We build wafer processing tools. Each needs a load port at its front: a unit that takes a 300 mm wafer pod (FOUP), opens it without letting room air in, and reports which wafers are inside.

1. Volume: 400 a year. Mid-priced; cost matters, but clean running comes first.
2. Pod: SEMI E57 and E62. Load plane 900 ±10 mm over the floor (E15.1). Full pod 9 kg; pod door 365 x 307 mm, 20 mm thick at most, with two quarter-turn latches. The pod's front retaining ledge is 7 to 9 mm above the load plane.
3. Wafers: 25 at 10 mm pitch, the lowest 44 mm above the load plane. Report every slot; touch no wafer.
4. Open and map a pod within 20 s.
5. Once a pod is open, no moving part may stand above the load plane on the tool's side of the wall.
6. Tool face: four M8 bolts, 440 x 1,336 mm apart, and Ø10 datum pins (E63). Ports stand side by side at 505 mm.
7. Depth: at most 560 mm before the mounting face and 130 mm behind it, moving parts included.
8. Mass: at most 65 kg, hoisted into place.
9. Supplies from the tool: 24 V DC, 2 A; dry air at 0.52 to 0.60 MPa; vacuum at −61 ±10 kPa. Air and vacuum come in 6 mm tube.
10. Safety: the closing door may press a hand in the opening with 150 N at most; any stronger motion needs a guard or a held button. The door must not fall when air or power fails.
11. Rough use: a pod set down with 270 N; an operator leaning on the front edge with 300 N.
12. Clean room, 5 to 30 °C; the tool's inside is 2 Pa above the room. Wiped with alcohol.
13. Controls and adjustments must be reached without taking the port off the tool.

The designer's answer:

**What the port has to do in 20 seconds**

The sequence is: seat and hold the pod, bring it to the wall, grip and unlatch its door, pull the door back, lower it, and look at 25 wafers on the way. The door assembly with a pod door on it will weigh about 13 kg (128 N), which sizes the lift. The 2 Pa in the tool helps: air leaves through any opening at up to √(2 x 2/1.2) = 1.8 m/s. So the guides and cylinders of lift, door arm, mapping frame and stage go on the room side of the wall. Only the door with its covered latch drive, its arm, the mapping frame, their pivot and the ends of their piston rods work in the wafers' air.

**Air or motors**

One electric lift would fit the supply: 128 N at 150 mm/s is 19 W of 48 W. But there are six motions (dock, clamp, latch, door, mapping frame and lift), and each would need a motor, a driver and a position reference. Five of them simply run from end to end, and the tool already supplies air. I choose cylinders, with end switches and a double-solenoid valve for each. The lift's even mapping run is the exception and gets its own answer below.

**The wall that carries everything**

A 14 mm plate of 6061, 468 x 1,271 mm, has the window and a 120 mm wide slot for the arm. Two posts and two cross bars stiffen it, and only the posts' end pads and the cross bars between them reach the tool's face. Slots give ±10 mm of height. A jack screw standing on the lower datum plate sets it.

The table hangs on two 12 mm supports, each held by three M6 screws. With 300 N at the nose, 492 mm from the plate, the moment is 148 N m. If the supports tip about their lower edges, each top screw pulls about 650 N, or 32 MPa in an M6; even soft A2-50 stainless yields only at 210 MPa.

**Getting a 20 mm pod door out of a window**

A straight slide would need 37 mm of stroke to bring the pod door's inner face 2 mm behind the plate. Its guides would carry the door's middle over 350 mm above the carriage.

I rock the door on an arm instead. The pivot is 244 mm below the window's sill and has two 6001 bearings behind magnetic-fluid seals. A 12 mm piston stroke on a 72 mm tail turns it 9.6°. The pod door's lowest front corner then stands 7.6 mm behind the plate, and the door cover reaches 110 mm behind the mounting face.

Shutting uses 0.35 MPa on a 40 mm bore: 440 N x 72/233 = 136 N at the door's lower edge, where the force is greatest.

**Lowering it, and not dropping it**

The mapping frame's top must sink below the load plane. That takes 363 mm; I give 375. A rod cylinder would be over 750 mm long when extended, before its end caps, and there are 755 mm between pan and table. A magnetically coupled rodless cylinder fits. With a 32 mm bore and 0.42 MPa it pushes with 338 N, 1.3 times the load plus friction, which I put at 125 N at most. The carriage runs on two size 15 rails 160 mm apart. A pilot check valve at each end of the cylinder locks it when air or power fails.

**Mapping with an uneven drive**

The mapping frame surrounds the door and turns on the same pivot, so the clearance between them hardly changes as either one rocks. The door's carriage also carries the frame while it scans; a separate mapper would need a second carriage with its own moving leads.

Two fingers carry a light beam 4.5 mm inside the wafers' front edge. At 50 mm/s a 0.775 mm wafer blocks it for 15 ms, against the amplifier's 0.5 ms.

Air does not give an exact speed. Counting by time, a 10% error over the 270 mm run would be 27 mm, nearly three slots. So a fixed strip with 25 notches passes through a fork sensor on the carriage and gives position directly. For an even run the carriage rests on a pad that a second rodless cylinder lowers through a throttle. A pin ends the run.

**Two latches, one cylinder**

A link on a small rail turns both keys through short acetal rods. A pin in a slotted lever would be simpler, but over a 40 mm stroke its leverage runs from 20 to 40 mm. With 27.5 mm levers and 24.5 mm rods it stays between 23 and 28.6 mm. The cylinder gives 123 N, so one jammed key sees at most 3.5 N m. In its 5 mm stem that is 143 MPa of shear, hence hardened 420 steel. The slotted lever would give 200 MPa. Both keys together get at least 123 N x 23 mm = 2.8 N m, against 2.4 N m that I estimate for a pod; this is to be measured on real pods.

Two silicone cups hold the pod door. Even at the switch's threshold of −36 kPa they pull over 60 N against a 10 N door.

**Seating and holding the pod**

Three hardened 440C pins locate the pod, and three sprung plungers confirm that it sits. A hook rises through the stage and presses the ledge down with about 160 N. The stage docks over 70 mm on miniature rails, pushed by 105 N.

**Making 400 a year**

This volume does not pay for dies. Structural pieces are milled from 6061 and anodised. Covers are laser-cut and bent 5052, with welds only at the door cover and the table's skirt. Pins and knuckles are turned from stainless steel. The plungers, the latch's rods and the shoe in the door's rod end are acetal, which runs dry. Only the cups need a mould. Tapped holes for the rails are blind, which leaves fewer holes in the plate's rear to wipe round.

Cylinders, guides, bearings, seals, valves, sensors and fittings are bought.

**Order of assembly**

1. Light barriers go into the plate, then posts, cross bars and indicator panel.
2. Lift rails, carriage, rodless cylinders, stops and stopper follow.
3. Arm, pivot blocks, mapper and door are built on the bench, then go in from behind through the slot onto the carriage.
4. The table goes on with its dock drive, then the stage with its clamp.
5. Pan, equipment plate, utility panel and lower cover come last.

**Check against the brief**

- Volume and cost (1): the processes suit 400 a year; not costed.
- Pod faces and height (2): met; 900 mm, adjustable by 10 mm each way. The hook's toe is set for a ledge at 8.5 mm; its grip at 7 and 9 mm is to be tested.
- Mapping (3): the beam starts 17 mm above the top wafer and ends 12 mm below the lowest; detection is to be tested. Fingers and frame stay over 20 mm clear of the wafers.
- Time (4): the motions add up to about 11 s, 6.5 s of it on the scan pad; the full cycle is to be tested.
- Robot's way (5): met, 12 mm below the load plane.
- Tool face (6): met; bolts 440 x 1,336 mm apart, 472 mm wide for a pitch of 505 mm.
- Depth (7): met, 508 of 560 mm before and 110 of 130 mm behind.
- Mass (8): about 55 kg, estimated; to be weighed.
- Supplies (9): valves and sensors draw about 12 W, or 0.5 A, besides controller and lamps. Current in service is to be tested. The cups' −36 kPa suits the weakest vacuum, −51 kPa. The air regulator's 0.52 MPa leaves it no pressure drop at the lowest supply, so the forces must be worked out again for what remains.
- Hand in the opening (10): the rocking door presses with 136 N at its regulator's set pressure, and its weight adds a few newtons when it is nearly shut. That margin is thin, so the force is to be tested at the door's lower edge. The rising lift is stronger: without a pod door on it, it pushes with 338 − 118 = 220 N. A docked pod guards the window; without one, lift and door close only while a button is held. Going down, the lift presses with up to 198 N; that it does not open without a pod is to be tested. The hook's 160 N acts under the seated pod, which covers it.
- Falling door (10): the check valves lock the lift; to be tested. The rocking motion loses its air and can be pushed by hand; the door's weight should keep it at either end. Without vacuum the pod door is left to the pins and turned keys. Both need a trial.
- Rough use (11): the table's screws are lightly loaded; the deck's nose and the stage are to be tested.
- Clean room (12): all drives but the latch's are outside the wafers' air, and that one is under the door's cover; particle count to be tested, as are the running fits from 5 to 30 °C and the paint under alcohol.
- Access (13): met for valves and controls; the lower cover comes off forwards, and a hatch under the table opens to the dock drive. Missed from the front for the latch's two restrictors and two switches, behind the door's cover, and for the setting of the mapping frame's rod, behind the carriage; all are reached from inside the tool. Whether that will do is still to be asked of the buyer; if not, the port door's face needs an opening with a lid, and the carriage a hole for a spanner.

The scan drive is the weak spot. Its pad holds 255 N against up to 208 N from the carriage. Going down it has 98 N against friction that I estimate at up to 75 N. Both margins are thin and must be tested first.

design.py (build123d, millimetres) builds the pieces and their assembly, and ends with product, the parts list, where each made piece names the folder of its shop programs. Its other words: bodies: what moves as one, the first standing still; joins: how the copies of a body hold; joints: a tree, each at 0 in the pose drawn; stops: copies that meet at the end of a range; loops: pins that close a linkage; springs: their two ends; cables: drawn only; order: each copy with the way it comes from, and how far; show: about six seconds of the product at work; stands: false if it is held, hung or bolted down; mounted: what a wall, door or bench holds; along: threaded on before the wire is fixed; part_of: the larger machine; carries: the load of its use; yearly: how many are made in a year; spec: the ratings, loads, sizes and flows of such a product; drives: what moves each axis; tools: tool points with their payload; harnesses: wires and cables with their ends, holds and runs, cut to length. Part 1 of 7:

FILE: design.py
"""Air-driven load port for 300 mm wafer pods (FOUP), with a rocking door arm and a mapping frame on one pivot.

x runs from the tool's mounting face toward the operator, z up from the foot of the posts. Door shut, stage undocked, clamp open.
"""
import math
from typing import NamedTuple

from build123d import *


X, Y, Z = Vector(1, 0, 0), Vector(0, 1, 0), Vector(0, 0, 1)
SIDES = (-1, 1)

# ---------------------------------------------------------------- standard sizes
CAP, BUTTON, SUNK, HEX = "ISO4762", "ISO7380", "ISO10642", "ISO4017"
PITCH = {2: 0.4, 2.5: 0.45, 3: 0.5, 4: 0.7, 5: 0.8, 6: 1, 8: 1.25}
RELIEF_W = {0.5: 1.1, 0.7: 1.6, 0.8: 1.6, 1: 2, 1.25: 2.5}  # by pitch
CLEARANCE = {2: 2.4, 2.5: 2.9, 3: 3.4, 4: 4.5, 5: 5.5, 6: 6.6, 8: 9}
CAP_HEAD = {2: 3.8, 3: 5.5, 4: 7, 5: 8.5, 6: 10}
HEX_HEAD = {6: (10, 4)}  # across flats, height
COUNTERBORE = {3: 6, 4: 8, 5: 9.5, 6: 11}
SOCKET = {CAP: {2: 1.5, 3: 2.5, 4: 3, 5: 4, 6: 5}, BUTTON: {2.5: 1.5, 3: 2, 4: 2.5, 5: 3, 6: 4}, SUNK: {3: 2, 4: 2.5, 5: 3}}
CLINCH_HOLE, SMALL_CLINCH_HOLE = 5.4, 4.2  # M4, M3
STANDOFF_HOLE = 4.2
STANDOFF_H = 10
BOARD_T, BOARD_CORNER = 1.6, 2
BOARD_SPACER = (3.2, 6, 5)  # bore, outside, height
PORT_M5, PORT_R18 = (5, 0.8), (9.7, 0.907)  # thread and pitch of air ports; R1/8 is a taper thread
FOIL, THIN, SHEET, CHASSIS, DECK_T, HEAVY = 0.76, 1.21, 1.52, 1.9, 3.04, 4.76  # stock gauges
BUMPER_D, BUMPER_H = 10, 3
ELBOW_REACH, ELBOW_TUBE_Z = 18, 9  # where the tube leaves a push-in elbow
TUBE_D, MAIN_TUBE_D = 4, 6
DOWEL = (5, 16)
DOWEL_HOLE_L = DOWEL[1] / 2 + 1
DRIVER_SLOT = (1.6, 1.5)  # for a screwdriver: width, depth
TIGHT = 0.02  # a press fit's hole is reamed or bored so much under size
BEARING_TIGHT = 0.01  # M7 seats, k6 shafts
EASY = 0.03  # a hole that runs or slips on a bought pin or a bearing seat is reamed so much over size
LEAD_IN = 0.5  # chamfer at the mouth of a seat
SWITCH_D, SWITCH_L, SWITCH_SLIT = 4, 20, 3  # position switch in a cylinder's groove


def frame(origin, z, x):
    """A place whose z and x axes point the given ways."""
    return Location(Plane(origin, x_dir=x, z_dir=z))


def spots(way, level, pairs):
    """Places on a face square to an axis, their z along way; pairs are the other two coordinates."""
    if way.X:
        return [frame((level, y, z), way, Y) for y, z in pairs]
    if way.Y:
        return [frame((x, level, z), way, X) for x, z in pairs]
    return [frame((x, y, level), way, X) for x, y in pairs]


def grid(firsts, seconds):
    return [(a, b) for a in firsts for b in seconds]


def row(count, pitch, middle=0):
    return [middle + (k - (count - 1) / 2) * pitch for k in range(count)]


class Screws(NamedTuple):
    """The screws of one joint. Places lie on the parting face, z toward the heads; grip is the length above that face."""
    name: str
    norm: str
    d: float
    length: float
    grip: float
    places: list

    def at(self, *frames):
        return self._replace(places=[f * p for f in frames for p in self.places])


class Guide(NamedTuple):
    """A ball guide: the rail lies along x on z = 0."""
    rail_w: float
    rail_h: float
    length: float
    holes: int
    pitch: float
    height: float
    block_w: float
    block_l: float
    across: float
    along: float

    def rail_places(self):
        return spots(Z, 0, grid(row(self.holes, self.pitch), [0]))

    def block_places(self):
        return spots(Z, self.height, grid(row(2, self.along), row(2, self.across)))


class Compact(NamedTuple):
    """A compact air cylinder: the rod leaves the face z = 0, the ports face +x. out and reach give the rod as drawn; hand, the rear switch's side."""
    bore: float
    stroke: float
    side: float
    length: float
    rod: float
    thread: float
    port: tuple
    out: float
    reach: float
    hand: int = 1

    def ports(self):
        return [frame((self.side / 2, 0, z), X, Y) for z in (-self.port[0] - 2, self.port[0] + 2 - self.length)]

    def switches(self):
        y = self.hand * (self.side / 2 - SWITCH_D / 2 - 0.5)
        return [Rot(0, 0, 180) * Pos(0, y, -SWITCH_L - 2), Pos(0, y, 2 - self.length)]


class Rodless(NamedTuple):
    """A magnetically coupled rodless cylinder along z, about the middle of its slider at the top of its travel."""
    tube: float
    side: float
    slider: float
    travel: float
    spare: float
    cover: float
    nose: float

    def ends(self):
        shoulder = self.slider / 2 + self.spare + self.cover
        return [frame((0, 0, shoulder), Z, X), frame((0, 0, -shoulder - self.travel), -Z, X)]


def diagonal(square):
    return spots(-Z, 0, [(side * square / 2, side * square / 2) for side in SIDES])


# ---------------------------------------------------------------- the pod's standard faces
FLOOR_GAP = 17  # under the posts once the port hangs on its tool
LOAD_HEIGHT = 900 - FLOOR_GAP  # SEMI E15.1: the load plane is 900 over the floor
POD_PINS = [(-80, -115), (-80, 115), (120, 0)]  # SEMI E57 kinematic pins about the wafers' axis
POD_PIN_D, POD_PIN_H = 12, 13
POD_PIN_CROWN, POD_PIN_CONTACT_Z, GROOVE_APEX_Z = 15, 11, 14.5  # SEMI E57: the crown's radius, where it bears at 45 degrees, and the apex of the pod's V groove
POD_PIN_THREAD, POD_PIN_SHANK, POD_PIN_RELIEF_R = (8, 1), 13, 0.5
DOOR_Z = LOAD_HEIGHT + 166.5  # SEMI E62: middle of the pod door
KEY_Y = 129  # SEMI E62 latch keys
KEY_STEM = 5
KEY_HEAD = (13, 4)
KEY_NECK, KEY_NECK_R = 7, 0.5
KEY_PROUD = 11
REG_PINS = [(-70, -105), (70, 105)]  # SEMI E62 registration pins
REG_PIN_D, REG_PIN_BORE = 9, 3.2
REG_PIN_PROUD = 11
FACIAL_DATUM = 166  # SEMI E62: docked wafers' axis to the port door
WAFERS, WAFER_PITCH, WAFER_T = 25, 10, 0.775

# ---------------------------------------------------------------- travels
DOCK_TRAVEL = 70
DOOR_TRAVEL = 12  # of its piston
LIFT_TRAVEL = 375
SCAN_START = 50
SCAN_END = 320
SCAN_SPEED = 50
PLUNGER_PRESSED = 4  # by a seated pod
PLUNGER_TRAVEL = PLUNGER_PRESSED + 0.8  # so that the pod rests on the pins alone
SCAN_TRAVEL = LIFT_TRAVEL - SCAN_START

# ---------------------------------------------------------------- frame
HEIGHT = 1386
WIDTH = 472  # for ports at 505
POST_FRONT = 43
POST_W = 32
PAD_H = 50
POST_Y, POST_INSIDE = (WIDTH - POST_W) / 2, WIDTH / 2 - POST_W
PLATE_FRONT = 16
PLATE_T = 14
PLATE_W = 468
PLATE_CHAMFER = 1.5
PLATE_Z = (52, 1323)
PLATE_REAR = PLATE_FRONT - PLATE_T
WINDOW = (375, 317)  # for a pod door of 365 x 307
RECESS_X = 11  # behind the window, for door flange and mapping frame
RECESS_HALF = 205
RECESS_Z = (876, 1247)
SLOT_HALF, SLOT_Z = 60, (158, 675)
HEIGHT_SETTING = 10  # each way, in the slots for the SEMI E63 bolts
POSTS = [Pos(0, side * POST_Y, HEIGHT / 2) for side in SIDES]
POST_BAYS, POST_PITCH = 5, 244
POST_SCREWS = Screws("Post screw", CAP, 5, 20, 8.5, spots(-X, PLATE_FRONT, grid([0], row(POST_BAYS + 1, POST_PITCH))))
FRAME_WALL = 5  # what the pockets in plate, posts and cross bars leave standing
EYE_Y = 110  # M8 for two eye bolts, by which the port is hoisted onto its tool
BAR_FRONT, BAR_H = 24, 85
CROSS_BARS = [Pos(0, 0, 0), Pos(0, 0, HEIGHT) * Rot(180, 0, 0)]
BAR_SCREWS = Screws("Cross bar screw", CAP, 5, 16, BAR_FRONT - PLATE_FRONT, spots(X, PLATE_FRONT, grid(row(4, 110), [72])))
DATUM_PIN_D = 10  # SEMI E63, on the tool
ADJUSTER = frame((BAR_FRONT, 0, PAD_H / 2 + 1), X, Y)
ADJUSTER_SIZE, ADJUSTER_T = (70, 38), 9.5
ADJUSTER_SCREWS = Screws("Adjustment screw", CAP, 6, 25, ADJUSTER_T + 1.6, spots(Z, 0, grid(row(2, 48), [0])))
JACK_BLOCK, JACK_BLOCK_SIZE = ADJUSTER * Pos(0, 41, 0), (44, 18, 13)  # its screw stands on the lower adjustment plate and sets the load height
JACK_BLOCK_SCREWS = Screws("Jack block screw", CAP, 5, 20, JACK_BLOCK_SIZE[2], spots(Z, 0, grid(row(2, 28), [0])))
JACK_SCREW = Screws("Jack screw", HEX, 6, 50, 19, spots(Y, JACK_BLOCK_SIZE[1] / 2, [(0, 6)]))  # threaded up to its head

# Indicator panel between the posts, above the window
PANEL_SIZE = (2 * POST_INSIDE - 2, 52)
PANEL_DEEP = 24
PANEL_Z = 1273
PANEL = frame((PLATE_FRONT + PANEL_DEEP, 0, PANEL_Z), X, Y)
PANEL_SCREWS = Screws("Panel screw", BUTTON, 4, 30, PANEL_DEEP, spots(Z, -PANEL_DEEP, grid(row(2, 292), [0])))
LAMPS, LAMP_D = spots(Z, 0, grid(row(8, 22), [0])), 5
HANDOFF_BUTTON = Pos(122, 0, 0)
LAMP_BOARD_SIZE = (204, 36)
LAMP_BOARD = Pos(0, 0, -STANDOFF_H - BOARD_T)
LAMP_BOARD_SCREWS = Screws("Indicator board screw", BUTTON, 3, 6, BOARD_T, spots(-Z, BOARD_T, grid(row(2, 192), row(2, 24))))

# Light barriers at the window
OBSTACLE_SIZE = (20, 19, 11)
OBSTACLE_SENSORS = [frame((PLATE_FRONT, side * 182, 1237), X, Y * -side) for side in SIDES]  # their beam runs between the pod's top and the panel
OBSTACLE_SCREWS = Screws("Obstacle sensor screw", CAP, 3, 16, OBSTACLE_SIZE[2], spots(Z, 0, grid([-5], row(2, 11))))
OBSTACLE_OUTLETS = [frame(place.position + (OBSTACLE_SIZE[2] / 2, 0, OBSTACLE_SIZE[1] / 2), Z, Y) for place in OBSTACLE_SENSORS]
BAY_X, BAY_SIZE, BAY_Z = 13, (15.5, 26), (851, 1261)  # pockets of the protrusion sensors, under the deck and behind the indicator panel
BEAM_WAY = 7  # the groove between them: the beam runs 2 behind the pod's mouth and 5 before the tilted mapping frame
DUCT_W, DUCT_DEEP, DUCT_R = 7, 6, 22  # under the right post, from the table to the indicator panel
DUCT_Y, DUCT_END_Y, DUCT_Z = 212, (168, 140), (803, 1260)
PROTRUSION_SENSORS = [frame((BAY_X, 0, z - 5 * side), X, Z * -side) for z, side in zip(BAY_Z, SIDES)]
PROTRUSION_SCREWS = Screws("Protrusion sensor screw", CAP, 2, 6, 2.5, spots(Z, 0, grid([-1.5], row(2, 9))))

# ---------------------------------------------------------------- port door, about the middle of its face
DOOR_X = 17
DOOR = Pos(DOOR_X, 0, DOOR_Z)
DOOR_T, DOOR_EDGE_Z = 22, (-169.5, 185.5)
DOOR_HALF = 192
DOOR_BOSS = 7
DOOR_FLOOR = 14
DOOR_GAP = 2
DOOR_PADS = spots(-X, RECESS_X - DOOR_X - BUMPER_H, grid(row(2, 352), [174]))
HOOD_LINE = [(-DOOR_T, 166.5), (-32, 166.5), (-65.5, -56.5), (-65.5, -149.5), (-DOOR_T, -149.5)]  # outside of the door cover
HOOD_HALF, HOOD_FLANGE = 173, 17
HOOD_SCREWS = Screws("Door cover screw", BUTTON, 3, 8, THIN, spots(-X, -DOOR_T, grid(row(2, 366), row(3, 130, 10))))

# Suction cups and latch drive
CUPS = spots(X, 0, REG_PINS)
CUP_RECESS = 5
CUP_THREAD = (20, 1)
CUP_INSERT_END = 11
CUP_THREAD_END, CUP_FLOOR = 12.5, 14.5
CUP_SLEEVE = 13
CUP_PROUD = 1.5  # the lips reach a pod door that stands 1 short
REG_PIN_SEAT = (15, 17.5)  # bored under the thread: diameter, floor
CUP_FLANGE = (26, 1.5)
CUP_SPANNER = spots(Z, CUP_FLANGE[1] - CUP_RECESS, grid(row(2, 16), [0]))  # holes for a pin spanner
CUP_RING = (18.5, 1.5)  # O-ring in the relief of the insert's thread: bore, cord
CUP_RING_SEAT = (20.8, 2)  # diameter, depth; it squeezes the cord by 23%
LINK_DROP = 30
LINK_PIN_DROP = 24
KEY_JOURNAL, KEY_COLLAR = 8, 10
KEY_BLOCK_T = 14
LINK_PIN_D, LINK_PIN_L = 5, 8
KEY_BEARING = (8, 10.6, 16, 5)  # 688: bore, parting of the rings, outside, width
KEY_SPACER, KEY_LIP = 2.5, 1.5  # between the two bearings, and behind them
KEYS = [frame((-DOOR_FLOOR, side * KEY_Y, 0), -X, Y) for side in SIDES]
KEY_BLOCK_SCREWS = Screws("Key block screw", CAP, 4, 16, 9.5, spots(Z, 0, grid(row(2, 32), [0])))
LEVER_BOSS = 1.5
LEVER_T = 8
LEVER_HUB = 16
CROSS_PIN_D = 3
LEVER_TURN = 20
LEVER = Pos(0, 0, KEY_BLOCK_T) * Rot(0, 0, LEVER_TURN)
LEVER_ARM, KEY_ROD_L = 27.5, 24.5
KEY_ROD_W, KEY_ROD_T, KEY_ROD_BORE = 11, 4, 5.1
LEVER_PIN = frame((LEVER_ARM, 0, LEVER_BOSS + LEVER_T), -Z, X)
KEY_ROD_SLANT = math.degrees(math.asin((LINK_PIN_DROP - (LEVER * LEVER_PIN).position.Y) / KEY_ROD_L))
CROSS_PIN = frame((0, -LEVER_HUB / 2, LEVER_BOSS + LEVER_T / 2), Y, X)
LINK_GUIDE = Guide(9, 6.5, 155, 8, 20, 10, 20, 29, 15, 10)
LINK_RAIL = frame((-DOOR_FLOOR, 0, -LINK_DROP), -X, Y)
LINK_RAIL_SCREWS = Screws("Link rail screw", CAP, 3, 8, 3, LINK_GUIDE.rail_places())
LINK = LINK_RAIL * Pos((LEVER * LEVER_PIN).position.X - KEY_ROD_L * math.cos(math.radians(KEY_ROD_SLANT)), 0, LINK_GUIDE.height)
LINK_BLOCKS = [Pos(x, 0, -LINK_GUIDE.height) for x in row(2, 60, 24)]
LINK_WASHER = (3.2, 7, 0.5)
LINK_SCREWS = Screws("Link screw", BUTTON, 3, 8, HEAVY + LINK_WASHER[2], LINK_GUIDE.block_places())
LINK_PINS = spots(Z, 0, grid(row(2, 2 * KEY_Y), [LINK_PIN_DROP - LINK_DROP]))
KEY_ROD = Pos(0, 0, HEAVY + 0.1) * Rot(0, 0, -KEY_ROD_SLANT)
LINK_LUG = Pos(-41, 0, HEAVY)
LINK_LUG_W = 10
LINK_LUG_T = 9
LATCH_OFFSET = 32
LINK_LUG_SCREWS = Screws("Link lug screw", CAP, 4, 10, 5, spots(Z, 0, grid(row(2, 36, -20), [0])))
LATCH = Compact(20, 40, 36, 71.5, 10, 5, PORT_M5, 0, 10, hand=-1)
LATCH_ROD_END = frame((LINK_LUG_W / 2, -LATCH_OFFSET, LINK_LUG_T / 2), -X, -Y)
LATCH_ROD_SCREW = Screws("Latch rod screw", CAP, 5, 16, LINK_LUG_W, [LATCH_ROD_END])
LATCH_CYLINDER = LINK * LINK_LUG * LATCH_ROD_END * Pos(0, 0, -LATCH.reach)
LATCH_AXIS_H = LINK_GUIDE.height + HEAVY + LINK_LUG_T / 2
LATCH_SCREWS = Screws("Latch cylinder screw", CAP, 5, 70, 62.5, diagonal(25.5))
LATCH_MOUNT_SCREWS = Screws("Latch mount screw", CAP, 4, 10, 3.5, spots(Y, -LATCH_AXIS_H, grid(row(2, 22), [19])))
DOOR_BLOCK = Pos(-DOOR_FLOOR, 0, -98.5)
DOOR_BLOCK_SIZE = (28, 56, 64)
DOOR_PIN_X = -19
TEE = frame((-DOOR_FLOOR, 0, -53.5), -X, Y)  # shares the vacuum between the cups
TEE_MOUTHS = [Pos(0, 0, 16), *[frame((side * 16, 0, 5), X * side, Y) for side in SIDES]]
TEE_SCREWS = Screws("Vacuum tee screw", CAP, 3, 8, 3, spots(Z, 0, grid([0], row(2, 17))))
ARM_PIN_D = 10
DOOR_BLOCK_SCREWS = Screws("Door block screw", CAP, 5, 30, 22.5, spots(-X, 0, grid(row(2, 36), row(2, 23))))
DOOR_DOWELS = spots(-X, 0, grid([0], row(2, 52)))  # pressed into the door; the block has a groove for the lower one and a hole for the upper

# ---------------------------------------------------------------- door arm and mapper, about the pivot
PIVOT_X, PIVOT_Z = -28, 647
PIVOT = Pos(PIVOT_X, 0, PIVOT_Z)
ARM_X = (-20.5, 21)
ARM_Z = (-84, 336)
ARM_CHAMFER = 26
ARM_HALF, ARM_BAR, ARM_WEB = 40, 12, 4
ARM_SCREWS = Screws("Door arm screw", CAP, 5, 20, ARM_BAR, [p for side in SIDES for p in spots(Y * side, side * (ARM_HALF - ARM_BAR), grid([DOOR_PIN_X], row(2, 46)))])
SET_SCREWS = spots(-X, ARM_X[0], grid(row(2, 2 * ARM_HALF - ARM_BAR), [0]))
TAIL_PIN = (4.5, -72)
TAIL_PIN_AT = PIVOT * Pos(TAIL_PIN[0], 0, TAIL_PIN[1])
SHOE_D, SHOE_FLATS, SHOE_BORE, SHOE_L = 16, 14, ARM_PIN_D + 0.1, 2 * (ARM_HALF - ARM_BAR) - 1
FORK_H = 40
FORK_INSIDE = 41
FORK_T = 15.88
BEARING_Y = 46
FORK_HALF = FORK_INSIDE + FORK_T
BUSH_Y = 57  # flanges of the mapper's bushes
PIVOT_BLOCKS = [PIVOT * Rot(turn, 0, 0) * Pos(0, FORK_INSIDE, 0) for turn in (180, 0)]
PIVOT_SEAL = (15, 28.02, 4.5)  # bore, outside, width; it runs on the spacer
PIVOT_BEARING = (12, 17.1, 28, 8)  # 6001
BUSH = (8, 10, 15, 9)  # bore, outside, flange, length
SHAFT_SEAT, SHAFT_JOURNAL, SHAFT_END = PIVOT_BEARING[0] + BEARING_TIGHT, BUSH[0] - 0.04, BUSH_Y + BUSH[3]
COLLAR_D, COLLAR_Y = 17, BEARING_Y + PIVOT_BEARING[3]
HOSE_WAY, HOSE_WAY_Z = (40, 20), 4  # through the carriage
MAPPER_LEAN = 1.35
MAPPER = PIVOT * Rot(0, -MAPPER_LEAN, 0)
MAPPER_T = 15.88
MAPPER_FOOT = -103
MAPPER_JOINT = 211
MAPPER_TOP = 598.5
MAPPER_HALF = 202
MAPPER_SIDE = 8
MAPPER_SILL = 12
MAPPER_BAR = 7
MAPPER_ARM_Y = 65
MAPPER_ARM_W = 14
GROOVE, GROOVE_Y, GROOVE_MOUTH = 3.5, -3, 72  # for the sensor leads
LEAD_WAY, LEAD_WAY_Z, LEAD_TIE_Z = 12, 36, 56  # the leads leave the door arm through its side bars
MAPPER_ARMS = [Pos(0, side * MAPPER_ARM_Y, 0) for side in SIDES]
MAPPER_SCREW = Screws("Mapping frame screw", CAP, 5, 25, MAPPER_SILL, spots(Z, MAPPER_JOINT, [(1, 0)]))
STRIP_Z, STRIP_HOLE_Y = (-18, 223), 3
STRIP_HOLES = row(3, 97, 85)
STRIP_SCREWS = Screws("Strip screw", BUTTON, 2.5, 6, FOIL, spots(-X, -MAPPER_T / 2, grid(row(2, 2 * (MAPPER_ARM_Y + STRIP_HOLE_Y)), STRIP_HOLES)))
TAIL_ROD = (15, -96)
TAIL_ROD_AT = MAPPER * Pos(TAIL_ROD[0], 0, TAIL_ROD[1])
TAIL_ROD_D = 6
TAIL_ROD_L = 120
TAIL_LUG = (14.5, 20, 11)
TAIL_LUGS = [arm * Pos(MAPPER_T / 2, 0, TAIL_ROD[1]) * Rot(turn, 0, 0) for arm, turn in zip(MAPPER_ARMS, (180, 0))]
TAIL_LUG_SCREW = Screws("Tail lug screw", CAP, 4, 20, 11.5, spots(-X, 0, [(0, 0)]))
TAIL_SET_SCREW = frame((TAIL_ROD[0] + (TAIL_ROD_D - EASY - MAPPER_T) / 2, -9, 0), X, Y)  # the rod ties the arms together on their journals
FINGERS = [Pos(0, y, MAPPER_TOP - MAPPER_BAR) for y in row(2, 220)]  # a wafer that slides out breaks the protrusion beam before it could meet them or the frame
FINGER_W = 16
FINGER_REACH = 40
FINGER_DROP = 9.5
FINGER_GROOVE = 3.2
BEAM = (36.5, -1.2)
BEAM_HEAD_D, BEAM_SEAT = 2, 2.05
BEAM_LEAD_D, BEAM_LEAD_R = 1.2, 8  # each head's screened lead, and the radius to which it is laid
HEAD_SET_SCREWS = spots(X, FINGER_REACH, grid(row(2, 9), [BEAM[1]]))  # the inner one of each finger clamps its sensor head
FINGER_SCREWS = Screws("Finger screw", SUNK, 3, 12, MAPPER_BAR, spots(Z, 0, grid([2], row(2, 9))))

# ---------------------------------------------------------------- lift
LIFT_GUIDE = Guide(15, 12.5, 570, 10, 60, 24, 34, 57, 26, 26)
RAIL_Y = 80
LIFT_RAILS = [frame((PLATE_FRONT, side * RAIL_Y, 414), X, Z) for side in SIDES]
LIFT_RAIL_SCREWS = Screws("Lift rail screw", CAP, 4, 14, 7, LIFT_GUIDE.rail_places())
CARRIAGE_T = 12
CARRIAGE_HALF = 116
CARRIAGE_Z = (-136, 46)
CARRIAGE_X = PLATE_FRONT + LIFT_GUIDE.height + CARRIAGE_T
CARRIAGE = Pos(CARRIAGE_X, 0, PIVOT_Z)
LIFT_BLOCKS = [frame((PLATE_FRONT - CARRIAGE_X, y, z), X, Z) for y, z in grid(row(2, 2 * RAIL_Y), (-104, 6))]
CARRIAGE_SCREWS = Screws("Carriage screw", CAP, 4, 12, 7.5, LIFT_GUIDE.block_places())
FORK_ROOT = CARRIAGE_X - CARRIAGE_T - PIVOT_X
FORK_SCREWS = Screws("Pivot block screw", CAP, 6, 25, CARRIAGE_T, spots(X, FORK_ROOT, grid([FORK_T / 2], row(2, 26))))
FORK_SCREW_HOLE = 7  # coarse: the cheeks settle where their bearings put them
FORK_DOWEL = frame((FORK_ROOT, FORK_T / 2, 0), X, Y)
SWING = Compact(40, DOOR_TRAVEL + 1, 52, 54.5, 16, 8, PORT_R18, DOOR_TRAVEL, 19)  # the spare stroke presses the door onto its pads
SWING_CYLINDER = frame((0, 0, TAIL_PIN[1]), -X, -Z)  # its needles hang behind the equipment plate's upper window
SWING_SCREWS = Screws("Door cylinder screw", CAP, 5, 55, 46, spots(-Z, 0, grid(row(2, 40), row(2, 40))))
TILT = Compact(12, 7, 25, 38, 6, 5, PORT_M5, 0, 32)
TILT_THREAD_L, KNUCKLE_THREAD_L, TILT_NUT = 12, 10, (TILT.thread, 8, 2.5)
TILT_KNUCKLE = TILT.reach - 7  # turning the rod in its knuckle sets how far the fingers reach into the pod, 6 mm for 1
TILT_CYLINDER = frame((0, 41, TAIL_ROD[1]), -X, Y)
TILT_SCREWS = Screws("Mapper cylinder screw", CAP, 3, 40, 34, diagonal(15.5))
RODLESS_H, RODLESS_THREAD = 40, (26, 1.5)
LIFT = Rodless(33.6, 60, 80, LIFT_TRAVEL, 2.5, 22, 16)
LIFT_CYLINDER = Pos(PLATE_FRONT + RODLESS_H, -149, 623)
SCAN = Rodless(26.4, 46, 70, SCAN_TRAVEL, 0, 20.5, 14)
SCAN_CYLINDER = Pos(PLATE_FRONT + RODLESS_H, 153, 643)
RODLESS_ENDS = [LIFT_CYLINDER * end for end in LIFT.ends()] + [SCAN_CYLINDER * end for end in SCAN.ends()]
END_BRACKET_SCREWS = Screws("End bracket screw", CAP, 6, 16, HEAVY, spots(X, -RODLESS_H, grid(row(2, 26), [33])))
PRONG, PRONG_PLAY, SLIDER_FLOAT = (9, 10), 0.05, 1  # each slider pushes between four prongs, and is free across its tube
LIFT_BRACKET_Y = 40
LIFT_BRACKET_SCREWS = Screws("Lift bracket screw", CAP, 6, 45, 35, spots(X, CARRIAGE_X - PLATE_FRONT - RODLESS_H, grid([LIFT_BRACKET_Y], row(2, 40))))
SCAN_GUIDE = LINK_GUIDE._replace(length=415, holes=21)
SCAN_RAIL = frame((-RODLESS_H, 0, -SCAN_TRAVEL / 2), X, Z)
SCAN_RAIL_SCREWS = Screws("Scan rail screw", CAP, 3, 10, 3, SCAN_GUIDE.rail_places())
SCAN_BLOCKS = [frame((-RODLESS_H, 0, z), X, Z) for z in row(2, 40)]
SADDLE_WALL, SADDLE_WALL_H, SCAN_PAD_T = 11, 36, 16
SADDLE_Y = -(SCAN.side + SADDLE_WALL) / 2 - SLIDER_FLOAT
SCAN_BLOCK_SCREWS = Screws("Scan block screw", CAP, 3, 6, 3.2, SCAN_GUIDE.block_places())
SADDLE_SCREWS = Screws("Scan saddle screw", CAP, 5, 25, SCAN_PAD_T, spots(X, SCAN.side / 2, grid([SADDLE_Y], row(2, 22))))
CHECK_INLET, CHECK_PILOT = frame((13, 0, ELBOW_TUBE_Z), X, Y), frame((ELBOW_REACH, 0, 23), X, Y)  # ports of a pilot check valve
LIFT_REGULATOR_L = 24  # between the upper check valve and its branch, so that the lower one's pilot keeps the full pressure
BRANCH_L, BRANCH_PITCH = 22, 9
BRANCH_MOUTHS = spots(Z, BRANCH_L, grid(row(2, BRANCH_PITCH), [0]))
SCAN_DOG, SCAN_DOG_SIZE = Pos(0, 108, 16), (44, 16, 30)
SCAN_LANDING = (CARRIAGE * SCAN_DOG).position - SCAN_CYLINDER.position - Z * SCAN_START
SCAN_BOLT = frame(((SCAN.side + SCAN_PAD_T) / 2, SCAN_LANDING.Y, SCAN_LANDING.Z), -Z, X)  # set so that the carriage meets its lower stop before the slider its cover
SCAN_DOG_SCREWS = Screws("Scan dog screw", CAP, 5, 40, 30, spots(X, 0, grid([0], row(2, 12, 12.5))))
STOPPER = Compact(16, 10, 29, 32, 8, 4, PORT_M5, 0, 3.5)  # its pin ends the scan; the lift eases the carriage off it before it is drawn back
STOPPER_PIN_D, STOPPER_WALL = 12, 30
STOPPER_BUSH = (STOPPER_PIN_D, 14, 20)  # bore, outside, length; 16.5 of the pin stay in it
LIFT_STOP_H = LIFT_GUIDE.height + CARRIAGE_T / 2
STOPPER_CYLINDER = frame((PLATE_FRONT + LIFT_STOP_H, CARRIAGE_HALF + 2 + STOPPER_WALL, PIVOT_Z + CARRIAGE_Z[0] - SCAN_END - STOPPER_PIN_D / 2), -Y, X)
STOPPER_SCREWS = Screws("Stopper cylinder screw", CAP, 3, 35, 28, diagonal(20))
STOPPER_BRACKET_SCREWS = Screws("Stopper bracket screw", CAP, 5, 20, 10, spots(X, -LIFT_STOP_H, grid(row(2, 44), [STOPPER_WALL / 2])))
SWITCH_OUTLET = frame((0, 5, 2.5), Y, X)  # the stopper's switches have their leads at the side
TIMING_Y, FIRST_NOTCH = 101, 389
TIMING_NOTCH = (6, 4)  # depth, width
TIMING_STRIP = Pos(PLATE_FRONT, TIMING_Y, FIRST_NOTCH + (WAFERS - 1) * WAFER_PITCH / 2)
TIMING_SCREWS = Screws("Timing strip screw", BUTTON, 3, 8, THIN, spots(X, 0, grid([10], row(3, 125))))
FORK_SENSOR = Pos(-CARRIAGE_T / 2, TIMING_Y, CARRIAGE_Z[1])
FORK_SENSOR_SCREWS = Screws("Fork sensor screw", CAP, 3, 12, 7, spots(Z, 0, grid([0], row(2, 19))))
CARRIAGE_BOARD, CARRIAGE_BOARD_SIZE = frame((BOARD_SPACER[2], 0, 33), X, Y), (86, 26)
CARRIAGE_BOARD_SCREWS = Screws("Carriage board screw", BUTTON, 3, 12, BOARD_SPACER[2] + BOARD_T, spots(Z, -BOARD_SPACER[2], grid(row(2, 76), [0])))
AMPLIFIER, AMPLIFIER_SIZE = frame((0, -62, 12), X, Z), (44, 12, 28)  # of the mapping beam
AMPLIFIER_TERMINALS, AMPLIFIER_OUTLET = spots(Z, AMPLIFIER_SIZE[2], grid((-12, 16), [0]))
TERMINAL_PITCH = 3.5
AMPLIFIER_SCREWS = Screws("Amplifier screw", CAP, 3, 10, 3, spots(Z, 0, grid(row(2, 54), [0])))

# End stops: the striker meets the plane x = 0 from -x
STOP_X = (8, 20)
STOP_W = 56
STOP_BOLT_Y = 9
STOP_CROWN = 10
LIFT_STOPS = [frame((PLATE_FRONT, -96, PIVOT_Z + CARRIAGE_Z[1]), X, Z), frame((PLATE_FRONT, -96, PIVOT_Z + CARRIAGE_Z[0] - LIFT_TRAVEL), X, -Z)]
STOP_PLACES = spots(Z, 0, grid([sum(STOP_X) / 2], row(2, 44)))
LIFT_STOP_SCREWS = Screws("Lift stop screw", CAP, 5, 50, LIFT_STOP_H + STOP_CROWN, STOP_PLACES)

# ---------------------------------------------------------------- table and stage, about the undocked wafers' axis
WAFER_X = DOOR_X + FACIAL_DATUM + DOCK_TRAVEL
TABLE_Z = (762, 865)
TABLE_NOSE = 255
TABLE_BOW = 900
TABLE_CORNER = 8
STAGE_REAR = -161
STAGE_NOSE = 156.5
STAGE_BOW = 800
STAGE_CORNER = 10
STAGE_T = 17
STAGE_W, STAGE_SKIN = 300, 6
STAGE = Pos(WAFER_X, 0, LOAD_HEIGHT)

# Inside the table
BASE_Z = 829
BASE_T = 9
BASE_HALF = 152
BASE_NOSE = 207
SUPPORT_T = 12
TABLE = Pos(WAFER_X, 0, BASE_Z)
TABLE_ROOT, SKIRT_ROOT = PLATE_FRONT - WAFER_X, POST_FRONT + 0.3 - WAFER_X
SUPPORT_Z = (-63, TABLE_Z[1] - DECK_T - BASE_Z)
SUPPORTS = [Pos(0, side * (BASE_HALF + SUPPORT_T / 2), 0) for side in SIDES]
SUPPORT_SCREWS = Screws("Support screw", CAP, 6, 20, 7.5, spots(-X, TABLE_ROOT, grid([0], row(3, 36, -15))))
SUPPORT_SEATS = spots(X, TABLE_ROOT, grid([0], row(2, -36, -15)))  # a hole and a cross groove, each for a dowel
TABLE_DOWELS = [TABLE * support * seat for support, seat in zip(SUPPORTS, SUPPORT_SEATS)]  # in the left hole and the right groove: the table's width is free
BASE_RESTS = grid(row(2, 390), [-BASE_T - DOWEL[0] / 2])  # the base lies on two dowels in each support
BASE_HOLES = grid(row(4, 130, -12), [-BASE_T / 2])
BASE_SCREWS = Screws("Table base screw", CAP, 4, 20, SUPPORT_T, [p for side in SIDES for p in spots(Y * side, side * BASE_HALF, BASE_HOLES)])
DECK_SCREWS = Screws("Deck screw", SUNK, 3, 10, DECK_T, spots(Z, SUPPORT_Z[1], grid(row(3, 180, -10), [0])))
BELLY_SCREWS = Screws("Belly screw", BUTTON, 4, 8, SHEET, spots(-Z, SUPPORT_Z[0], grid(row(2, 150, -55), [0])))
HATCH_X = 64  # just before the lower cover
HATCH_SCREWS = Screws("Hatch screw", BUTTON, 4, 8, SHEET, spots(-Z, SUPPORT_Z[0], grid(row(2, 100, 140), [0])))
DOCK_GUIDE = Guide(15, 10, 230, 6, 40, 16, 32, 42, 25, 20)
DOCK_RAIL_Y = 100
DOCK_Y = 52
DOCK_AXIS_H = 16
DOCK_RAILS = [Pos(-DOCK_TRAVEL / 2, side * DOCK_RAIL_Y, 0) for side in SIDES]
DOCK_RAIL_SCREWS = Screws("Dock rail screw", CAP, 3, 12, 5.5, DOCK_GUIDE.rail_places())
STAGE_UNDER = LOAD_HEIGHT - STAGE_SKIN - BASE_Z
RISERS, RISER_L = [Pos(0, side * DOCK_RAIL_Y, -STAGE_SKIN) for side in SIDES], 128
DOCK_BLOCKS = [Pos(x, 0, -STAGE_UNDER) for x in row(2, 86)]
RISER_SCREWS = Screws("Riser screw", CAP, 3, 20, 16.5, DOCK_GUIDE.block_places())
STAGE_SCREWS = Screws("Stage screw", SUNK, 5, 16, STAGE_SKIN, spots(Z, 0, grid(row(2, 86), [0])))
STAGE_DOWELS, STAGE_DOWEL_PROUD = spots(Z, 0, grid(row(2, 114), [0])), 5  # in the right riser: the stage goes back where it was
LUG_X, LUG_T = 50, 12
LUGS = [Pos(LUG_X, side * DOCK_Y, -STAGE_SKIN) for side in SIDES]
LUG_SCREWS = Screws("Stage lug screw", SUNK, 5, 16, STAGE_SKIN, spots(Z, 0, grid([0], row(2, 24))))
DOCK_REACH = 38
FLOATING_SOCKET, FLOATING_L, FLOATING_STUD = 7, 18, 11  # floating joint: the rod's depth in it, from there to the lug, and in the lug
DOCK_BARREL = 131
DOCK_NOSE = (16, 1.5)
DOCK_FOOT_T = 8
DOCK_CYLINDER = frame((LUG_X + LUG_T / 2 + FLOATING_L + DOCK_REACH, DOCK_Y, DOCK_AXIS_H), -X, Y)
DOCK_PORTS = [frame((9, 0, z), X, -Z * way) for z, way in ((-7, 1), (7 - DOCK_BARREL, -1))]
DOCK_FOOT_SCREWS = Screws("Dock foot screw", CAP, 4, 12, 5, spots(-Y, DOCK_AXIS_H, grid(row(2, 32), [-10])))
DOCK_STOPS = [Pos(LUG_X + LUG_T / 2, -DOCK_Y, 0), Pos(LUG_X - LUG_T / 2 - DOCK_TRAVEL, -DOCK_Y, 0) * Rot(0, 0, 180)]
DOCK_STOP_SCREWS = Screws("Dock stop screw", CAP, 5, 35, DOCK_AXIS_H + STOP_CROWN, STOP_PLACES)

# Seating plungers, sensors and pod clamp in the stage
PLUNGERS = [Pos(x, y, -STAGE_SKIN) * Rot(0, 0, turn) for x, y, turn in ((-80, -60, 0), (-80, 60, 0), (120, 32, 180))]
PLUNGER_D = 8
PLUNGER_PROUD = 6
PLUNGER_COLLAR = (12, 2)
SPRING_Z = (-8.5, 8)
SPRING_D, SPRING_WIRE, SPRING_FREE, SPRING_COILS = 4.8, 0.4, 21, 10
SPRING_POCKET = 5.2
PLUNGER_SCREWS = Screws("Plunger housing screw", SUNK, 3, 12, STAGE_SKIN, spots(Z, 0, grid([0], row(2, 24))))
SEAT_SENSOR = frame((7, 0, -5), X, Y)  # the pressed plunger's collar is 1.2 away; the spring, at 4.6, is beyond its range
SEAT_SENSOR_L = 20
PRESENCE_SENSOR = frame((-42, 40, 0), -Z, X)  # looks up at the pod's floor
STAGE_BOARD, STAGE_BOARD_SIZE = frame((12, 64, -STAGE_SKIN - BOARD_SPACER[2]), -Z, X), (58, 34)
STAGE_BOARD_SCREWS = Screws("Stage board screw", BUTTON, 3, 12, BOARD_SPACER[2] + BOARD_T, spots(Z, -BOARD_SPACER[2], [(side * 24, -side * 12) for side in SIDES]))
HOOK = Pos(-66, 0, -16)
HOOK_T = 8
HOOK_ARM = 12.5
HOOK_PIN_D, HOOK_PIN_L = 5, 35
CLEVIS_PIN_D, CLEVIS_PIN_L = 4, 24
CLEVIS_BEARING = (CLEVIS_PIN_D - 0.008, 5.6, 9, 4)  # 684, pressed onto each end of the m6 pin as a roller
CLEVIS_L = 20
CLEVIS_W = 14
CLAMP_STROKE = 30  # 5 more than stands the hook up, so that the air presses it onto the pod
CLAMP = Compact(16, CLAMP_STROKE, 29, 60.5, 8, 4, PORT_M5, CLAMP_STROKE, 40)
CLAMP_FACE, CLAMP_W = CLEVIS_L - HOOK_ARM + CLAMP.reach, 36
CLEVIS = Pos(-HOOK_ARM, 0, -HOOK_ARM)
ROLLER_WAY = (-HOOK_ARM - CLEVIS_BEARING[2] / 2, -HOOK_ARM + CLEVIS_BEARING[2] / 2 + 1)  # its floor is the rollers' track
CLEVIS_ROLLERS = [CLEVIS * frame((0, side * (CLEVIS_PIN_L / 2 - CLEVIS_BEARING[3]), 0), Y * side, X) for side in SIDES]
CLEVIS_SCREW = Screws("Clevis screw", CAP, 4, 10, 4, spots(-X, CLEVIS_L, [(0, 0)]))
CLAMP_CYLINDER = frame((CLAMP_FACE, 0, -HOOK_ARM), -X, Y)
CLAMP_SCREWS = Screws("Clamp cylinder screw", CAP, 3, 60, 54, diagonal(20))
CLAMP_BRACKET_SCREWS = Screws("Clamp bracket screw", SUNK, 4, 12, STAGE_SKIN, spots(Z, -HOOK.position.Z - STAGE_SKIN, grid((10, 28), row(2, 25))))
HANGER = frame((29, CLAMP_W / 2, -2), Y, X)  # it reaches down through the table base and leads the stage's loop
HANGER_SIZE = (30, 72)
HANGER_SCREWS = Screws("Hose hanger screw", BUTTON, 3, 6, CHASSIS, spots(Z, 0, grid(row(2, 20), [-5])))

# ---------------------------------------------------------------- lower cover
COVER_FRONT = 313.5
COVER_TOP = 760.5
COVER_R = 30
COVER_HALF = 186
COVER_SCREW_Y = row(2, 392)
COVER_SCREWS = Screws("Lower cover screw", BUTTON, 4, 10, SHEET, spots(X, PLATE_FRONT, grid(COVER_SCREW_Y, row(3, 300, 413))))
COVER_PEGS = spots(X, PLATE_FRONT, grid(COVER_SCREW_Y, [740]))  # the cover hangs on them while its screws are out
PEG_THREAD, PEG_SHOULDER, PEG_HEAD = (3, -4.5, 0), (4, 0, 2), (7, 2, 3.8)  # DIN 923: diameter, from, to
PEG_HOLE = 8
COVER_DROP = (PEG_HOLE - PEG_SHOULDER[0]) / 2

# Pan, utility niche and controls
PAN_Z, PAN_T = 7, DECK_T
PAN = Pos(0, 0, PAN_Z)
PAN_SCREWS = Screws("Pan screw", BUTTON, 5, 12, PAN_T, spots(X, BAR_FRONT, grid(row(2, 2 * EYE_Y), [18])))
NICHE_X, NICHE_SIZE = 262, (290, 82)
NICHE = frame((NICHE_X, 0, NICHE_SIZE[1] / 2), X, Y)
NICHE_SCREWS = Screws("Utility panel screw", BUTTON, 4, 8, SHEET, spots(Y, -NICHE_SIZE[1] / 2, grid(row(2, 216), [36])))
UNIONS = spots(Z, SHEET, grid((-56, 56, 88), [-16]))  # air, vacuum, exhaust
POWER_INLET, FUSE_HOLDER, MAIN_SWITCH, EARTH_STUD = spots(Z, SHEET, [(0, -16), (-84, 17), (-42, 17), (128, -16)])
KEY_WAY = 10  # a long hex key passes through niche and equipment plate to the lock screws of the load height
DUMP_VALVE, DUMP_VALVE_SIZE, DUMP_VALVE_BOSS = Pos(-118, -3, 0), (32, 46, 24), 26  # behind the panel; it is shut and locked from outside
DUMP_MOUTHS = spots(-Z, -DUMP_VALVE_SIZE[2], grid([0], row(2, 24)))  # in, out
DUMP_VALVE_SCREWS = Screws("Dump valve screw", BUTTON, 4, 8, SHEET, spots(Z, 0, [(side * 11, -side * 18) for side in SIDES]))
RING_T = 0.8  # of a ring terminal
TAB_PITCH = 7  # of a switch's two 4.8 tabs
BOND_STUD = frame((112, -16, 0), -Z, X)  # from here a wire earths the mounting plate
BOND_SCREW = Screws("Earth screw", BUTTON, 4, 8, RING_T, spots(X, PLATE_FRONT, [(172, 125)]))
HOST_SOCKET, HANDOFF_SOCKET = spots(Z, 0, [(8, 17), (72, 17)])
D_SUB_9, D_SUB_25 = 25, 47  # between the jack posts
JACK_POSTS = [socket * Pos(x, 0, SHEET) for socket, span in ((HOST_SOCKET, D_SUB_9), (HANDOFF_SOCKET, D_SUB_25)) for x in row(2, span)]
INTERLOCK_SIZE, INTERLOCK_REACH = (30, 22, 12), 21  # from its middle to the pressed plunger's tip, and to the tabs' ends
INTERLOCK = frame((60, NICHE_SIZE[1] / 2, COVER_FRONT - SHEET - INTERLOCK_REACH - NICHE_X), Y, Z)  # on the niche's roof; the lower cover presses it
INTERLOCK_SCREWS = Screws("Interlock screw", CAP, 3, 16, INTERLOCK_SIZE[2], spots(Z, 0, [(side * 10, side * 7) for side in SIDES]))
RACK_X, RACK_SIZE = 172, (330, 744)
RACK = frame((RACK_X, 0, PAN_Z), X, Y)
# Windows for a hand: the lower one to the jack screw; the upper one to the needles of door and mapper and, with the beam among the wafers, the amplifier's threshold
RACK_WINDOWS = [((-66, 66), (12, 175)), ((-95, 35), (452, 531))]
PILLAR_L = RACK_X - CHASSIS - PLATE_FRONT
PILLAR_FLATS, PILLAR_STUD = 12.7, 12
RACK_SCREWS = Screws("Equipment plate screw", BUTTON, 6, 12, CHASSIS, spots(Z, -CHASSIS, grid(row(2, 290), [100]) + grid(row(2, 90), [726])))
RACK_FOOT_SCREWS = Screws("Equipment foot screw", BUTTON, 4, 8, CHASSIS, spots(Y, 0, grid(row(2, 300), [14])))
STAYS, STAY_L, STAY_THREAD_L = grid(row(2, 220), [76]), NICHE_X - RACK_X, 12  # they take the push of the plugs to the equipment plate
REAR_STAY_SCREWS = Screws("Rear stay screw", BUTTON, 4, 10, CHASSIS, spots(-X, RACK_X, STAYS))
FRONT_STAY_SCREWS = Screws("Front stay screw", BUTTON, 4, 10, SHEET, spots(X, NICHE_X, STAYS))
CONTROLLER, CONTROLLER_SIZE = Pos(0, 615, STANDOFF_H - CHASSIS), (240, 160)
CONTROLLER_SCREWS = Screws("Controller screw", BUTTON, 3, 6, BOARD_T, spots(Z, 0, grid(row(3, 114), row(2, 148))))
GROMMET_D = 40
GROMMETS = dict(zip(("lift", "door", "scan"), spots(X, RACK_X, [(-125, 460), (66, 495), (120, 455)])))
MANIFOLD = Pos(-30, 368, 0) * Rot(0, 0, 180)
MANIFOLD_SIZE, STATION_PITCH = (138, 66), 12.5
STATIONS = ("lift", "dock", "clamp", "latch", "door", "mapper", "scan", "stopper")  # from -y
REGULATED, THROTTLED = ("lift", "latch", "door", "scan"), ("lift", "dock", "door", "scan")  # stations with such a plate under their valve
STATION_MOUTHS = spots(-Y, -MANIFOLD_SIZE[1] / 2, grid(row(len(STATIONS), -STATION_PITCH), (5.5, 14.5)))  # A and B of each
MANIFOLD_MOUTHS = spots(-X, -MANIFOLD_SIZE[0] / 2, grid(row(2, -20), [10]))  # supply, common exhaust
MANIFOLD_SOCKET = frame((MANIFOLD_SIZE[0] / 2 + 6, 0, 10), X, Y)
REGULATOR_MOUTHS = spots(-X, -20, [(0, 25)]) + spots(X, 20, [(0, 25), (-12, 12)])  # in, out, to the pressure switch
VALVE_MOUTHS = spots(-Y, -18, grid((-9, 1, 10), [10]))  # in, to the pressure switch, to the cups
REGULATOR = Pos(-100, 250, 0)
VACUUM_VALVE = Pos(40, 250, 0)
PRESSURE_SWITCHES = [Pos(-25, 250, 0), Pos(100, 250, 0)]  # air, vacuum
MANIFOLD_SCREWS = Screws("Manifold screw", CAP, 4, 25, 20, spots(Z, 0, grid(row(2, 126), row(2, 50))))
REGULATOR_SCREWS = Screws("Regulator screw", CAP, 4, 8, 3, spots(Z, 0, grid(row(2, 54), [22])))
VACUUM_VALVE_SCREWS = Screws("Vacuum valve screw", CAP, 4, 25, 20, spots(Z, 0, grid(row(2, 22), [0])))
SWITCH_MOUTH = frame((0, -15, 12), -Y, X)
SWITCH_SCREWS = Screws("Pressure switch screw", CAP, 4, 8, 3, spots(Z, 0, grid(row(2, 42), [0])))

# Hoses and wires reach the carriage in a hanging loop between two brackets
LOOP_X, LOOP_R, LOOP_D = 136, 66, 15
LOOP_Z = (603, 415)  # moving and fixed end
CARRIER_W = 40
CARRIER_ENDS = [frame((LOOP_X, side * (LOOP_R + LOOP_D / 2), z), Y * side, X * side) for side, z in zip(SIDES, LOOP_Z)]
CARRIER_REACH = (LOOP_X - CARRIAGE_X, RACK_X - CHASSIS - LOOP_X)
SHELF_REACH = 25
HOSE_SHELF = frame((CARRIAGE_X + SHELF_REACH, 0, PIVOT_Z - 1), -Z, -X)
SHELF_SCREWS = Screws("Hose shelf screw", BUTTON, 4, 10, CHASSIS, spots(-X, SHELF_REACH, grid(row(2, 22), [15])))
MOVING_BRACKET_SCREWS = Screws("Carrier arm screw", BUTTON, 4, 10, CHASSIS, spots(-X, CARRIER_REACH[0], grid(row(2, 22), [15])))
FIXED_BRACKET_SCREWS = Screws("Carrier anchor screw", BUTTON, 4, 8, CHASSIS, spots(-X, CARRIER_REACH[1], grid(row(2, 22), [15])))


# ---------------------------------------------------------------- cable ties
class Tie(NamedTuple):
    """Where a bundle d across is tied to a piece: z of the place stands on the face, x runs along the bundle."""
    on: str
    place: Location
    d: float


def rack_tie(y, z, d, behind=False):
    return Tie("Equipment plate", frame((RACK_X - CHASSIS * behind, y, z), -X if behind else X, Z), d)


MOUNT_H, PAD_MOUNT_H = 5.5, 3.2
MOUNT_SCREW = Screws("Tie mount screw", BUTTON, 3, 6, 2, [Pos()])
MOUNTED_TIES = ("Carriage", "Door arm", "Door block", "Table base")  # these carry screwed mounts,
PADDED_TIES = ("Stage", "Left mapper arm", "Right mapper arm", "Latch cylinder")  # these glued ones; sheets have bridges
BELLY_Z = BASE_Z + SUPPORT_Z[0]

TIES = {
    **{f"lift {k}": rack_tie(-138, z, 7, True) for k, z in enumerate((220, 380, 558, 660), 1)},
    **{f"scan {k}": rack_tie(138, z, d, True) for k, (z, d) in enumerate(((225, 8), (338, 10), (558, 4), (660, 4)), 1)},
    **{f"lift pilot {k}": rack_tie(-150, z, 8, True) for k, z in enumerate((630, 250), 1)},
    **{f"table {k}": rack_tie(-150, z, 10) for k, z in enumerate((545, 675), 1)},
    **{f"utility {k}": rack_tie(150, z, d) for k, (z, d) in enumerate(((520, 11), (350, 11), (170, 9)), 1)},
    "valves": rack_tie(-132, 528, 5.5), "exhaust": rack_tie(132, 200, 6),
    "earth": Tie("Bottom pan", frame((115, 164, PAN_Z), Z, X), 3),
    "air in": rack_tie(-146, 160, 6), "vacuum in": rack_tie(80, 130, 6), "vacuum out": rack_tie(66, 300, 4),
    **{f"{name} {k}": Tie(on, end * frame((0, y, 0), -Z, Y), LOOP_D)
       for name, on, end in zip(("moving", "fixed"), ("Carrier arm", "Carrier anchor"), CARRIER_ENDS) for k, y in enumerate(row(2, 24), 1)},
    "shelf": Tie("Hose shelf", HOSE_SHELF * Rot(180, 0, 0), 9),
    "mapper cylinder": Tie("Carriage", frame((CARRIAGE_X, 68, 618), X, Z), 8),
    "carriage switches": Tie("Carriage", frame((CARRIAGE_X, 34, 622), X, Z), 6.5),
    **{f"arm {k}": Tie("Door arm", PIVOT * frame((ARM_X[0] + ARM_WEB, 0, z), X, Z), 9) for k, z in enumerate((95, 215), 1)},
    "door": Tie("Door block", DOOR * DOOR_BLOCK * frame((-DOOR_BLOCK_SIZE[0], 0, 14), -X, Z), 9),
    **{f"{name} mapper": Tie(f"{name.title()} mapper arm", MAPPER * frame((0, side * (MAPPER_ARM_Y - MAPPER_ARM_W / 2), LEAD_TIE_Z), Y * -side, Z), 1.6)
       for name, side in zip(("left", "right"), SIDES)},
    "upper cup": Tie("Latch cylinder", DOOR * LATCH_CYLINDER * frame((-9, 6.5, -LATCH.length), -Z, X), 4),
    "stage loop": Tie("Table belly", frame((145, -110, BELLY_Z), Z, X), 9.5),
    "dock": Tie("Table belly", frame((295, -60, BELLY_Z), Z, X + Y), 9),
    "indicator": Tie("Table belly", frame((150, 125, BELLY_Z), Z, X), 5.5),
    "under base": Tie("Table base", frame((120, -70, BASE_Z - BASE_T), -Z, X), 5),
    "hanger": Tie("Hose hanger", STAGE * HOOK * HANGER * Pos(-6, HANGER_SIZE[1] - 10, CHASSIS), 8),
    "stage left": Tie("Stage", STAGE * frame((-12, -30, -STAGE_SKIN), -Z, Y), 2.5),
    "stage front": Tie("Stage", STAGE * frame((45, 23, -STAGE_SKIN), -Z, X), 5.5),
}


# ---------------------------------------------------------------- signals
def two_wire(signal):
    return {signal: "brown", "GND": "blue"}


def three_wire(signal):
    """An NPN sensor."""
    return {"+24V": "brown", signal: "black", "GND": "blue"}


def multicore(*nets):
    return dict(zip(nets, CORE_COLOURS))


def pin_nets(units):
    """The nets of a socket, from pin 1 on."""
    return [net for leads in units.values() for net in leads]


def trunk(sockets, *more):
    """The one cable that brings all the nets of a junction board to the controller."""
    return multicore(*dict.fromkeys(["+24V", "GND", *[net for units in sockets.values() for net in pin_nets(units)], *more]))


CORE_COLOURS = ("white", "brown", "green", "yellow", "grey", "pink", "blue", "red", "black", "violet", "grey-pink", "red-blue",
                "white-green", "brown-green", "white-yellow", "yellow-brown", "white-grey", "grey-brown", "white-pink")  # DIN 47100
COILS = [f"{station.upper()}_{port}" for station in STATIONS for port in "AB"]
LAMP_COLOURS = {"POWER": "green", "PRESENT": "green", "PLACED": "green", "LOAD": "green", "UNLOAD": "green", "MANUAL": "yellow", "AUTO": "yellow", "ALARM": "red"}
LAMP_NETS = [f"{lamp}_LAMP" for lamp in LAMP_COLOURS]
E84_OUT = ("L_REQ", "U_REQ", "VA", "READY", "VS_0", "VS_1", "HO_AVBL", "ES")  # SEMI E84, pins 1 to 8
E84_IN = ("VALID", "CS_0", "CS_1", "AM_AVBL", "TR_REQ", "BUSY", "COMPT", "CONT")  # SEMI E84, pins 14 to 21
# The boards' sockets: what hangs on each, with net and colour of every core in the order of the pins. J21, J31 and J41 take the trunks.
CARRIAGE_SOCKETS = {
    "J22": {"latched": two_wire("LATCHED"), "unlatched": two_wire("UNLATCHED"), "amplifier": {"BEAM_OK": "orange", **three_wire("WAFER")}},
    "J23": {"shut": two_wire("SHUT"), "open": two_wire("OPENED"), "mapper in": two_wire("MAPPER_IN"), "mapper out": two_wire("MAPPER_OUT")},
    "J24": {"fork": three_wire("NOTCH")},
}
STAGE_SOCKETS = {
    "J32": {"seat 1": three_wire("SEAT_1")},
    "J33": {"seat 2": three_wire("SEAT_2")},
    "J34": {"seat 3": three_wire("SEAT_3"), "unclamped": two_wire("UNCLAMPED"), "clamped": two_wire("CLAMPED")},
    "J35": {"presence": three_wire("PRESENCE")},
}
INDICATOR_SOCKETS = {
    "J42": {"obstacle receiver": three_wire("OBSTACLE"), "button": two_wire("BUTTON")},
    "J43": {"obstacle emitter": two_wire("+24V")},
    "J44": {"protrusion receiver": three_wire("PROTRUSION")},
}
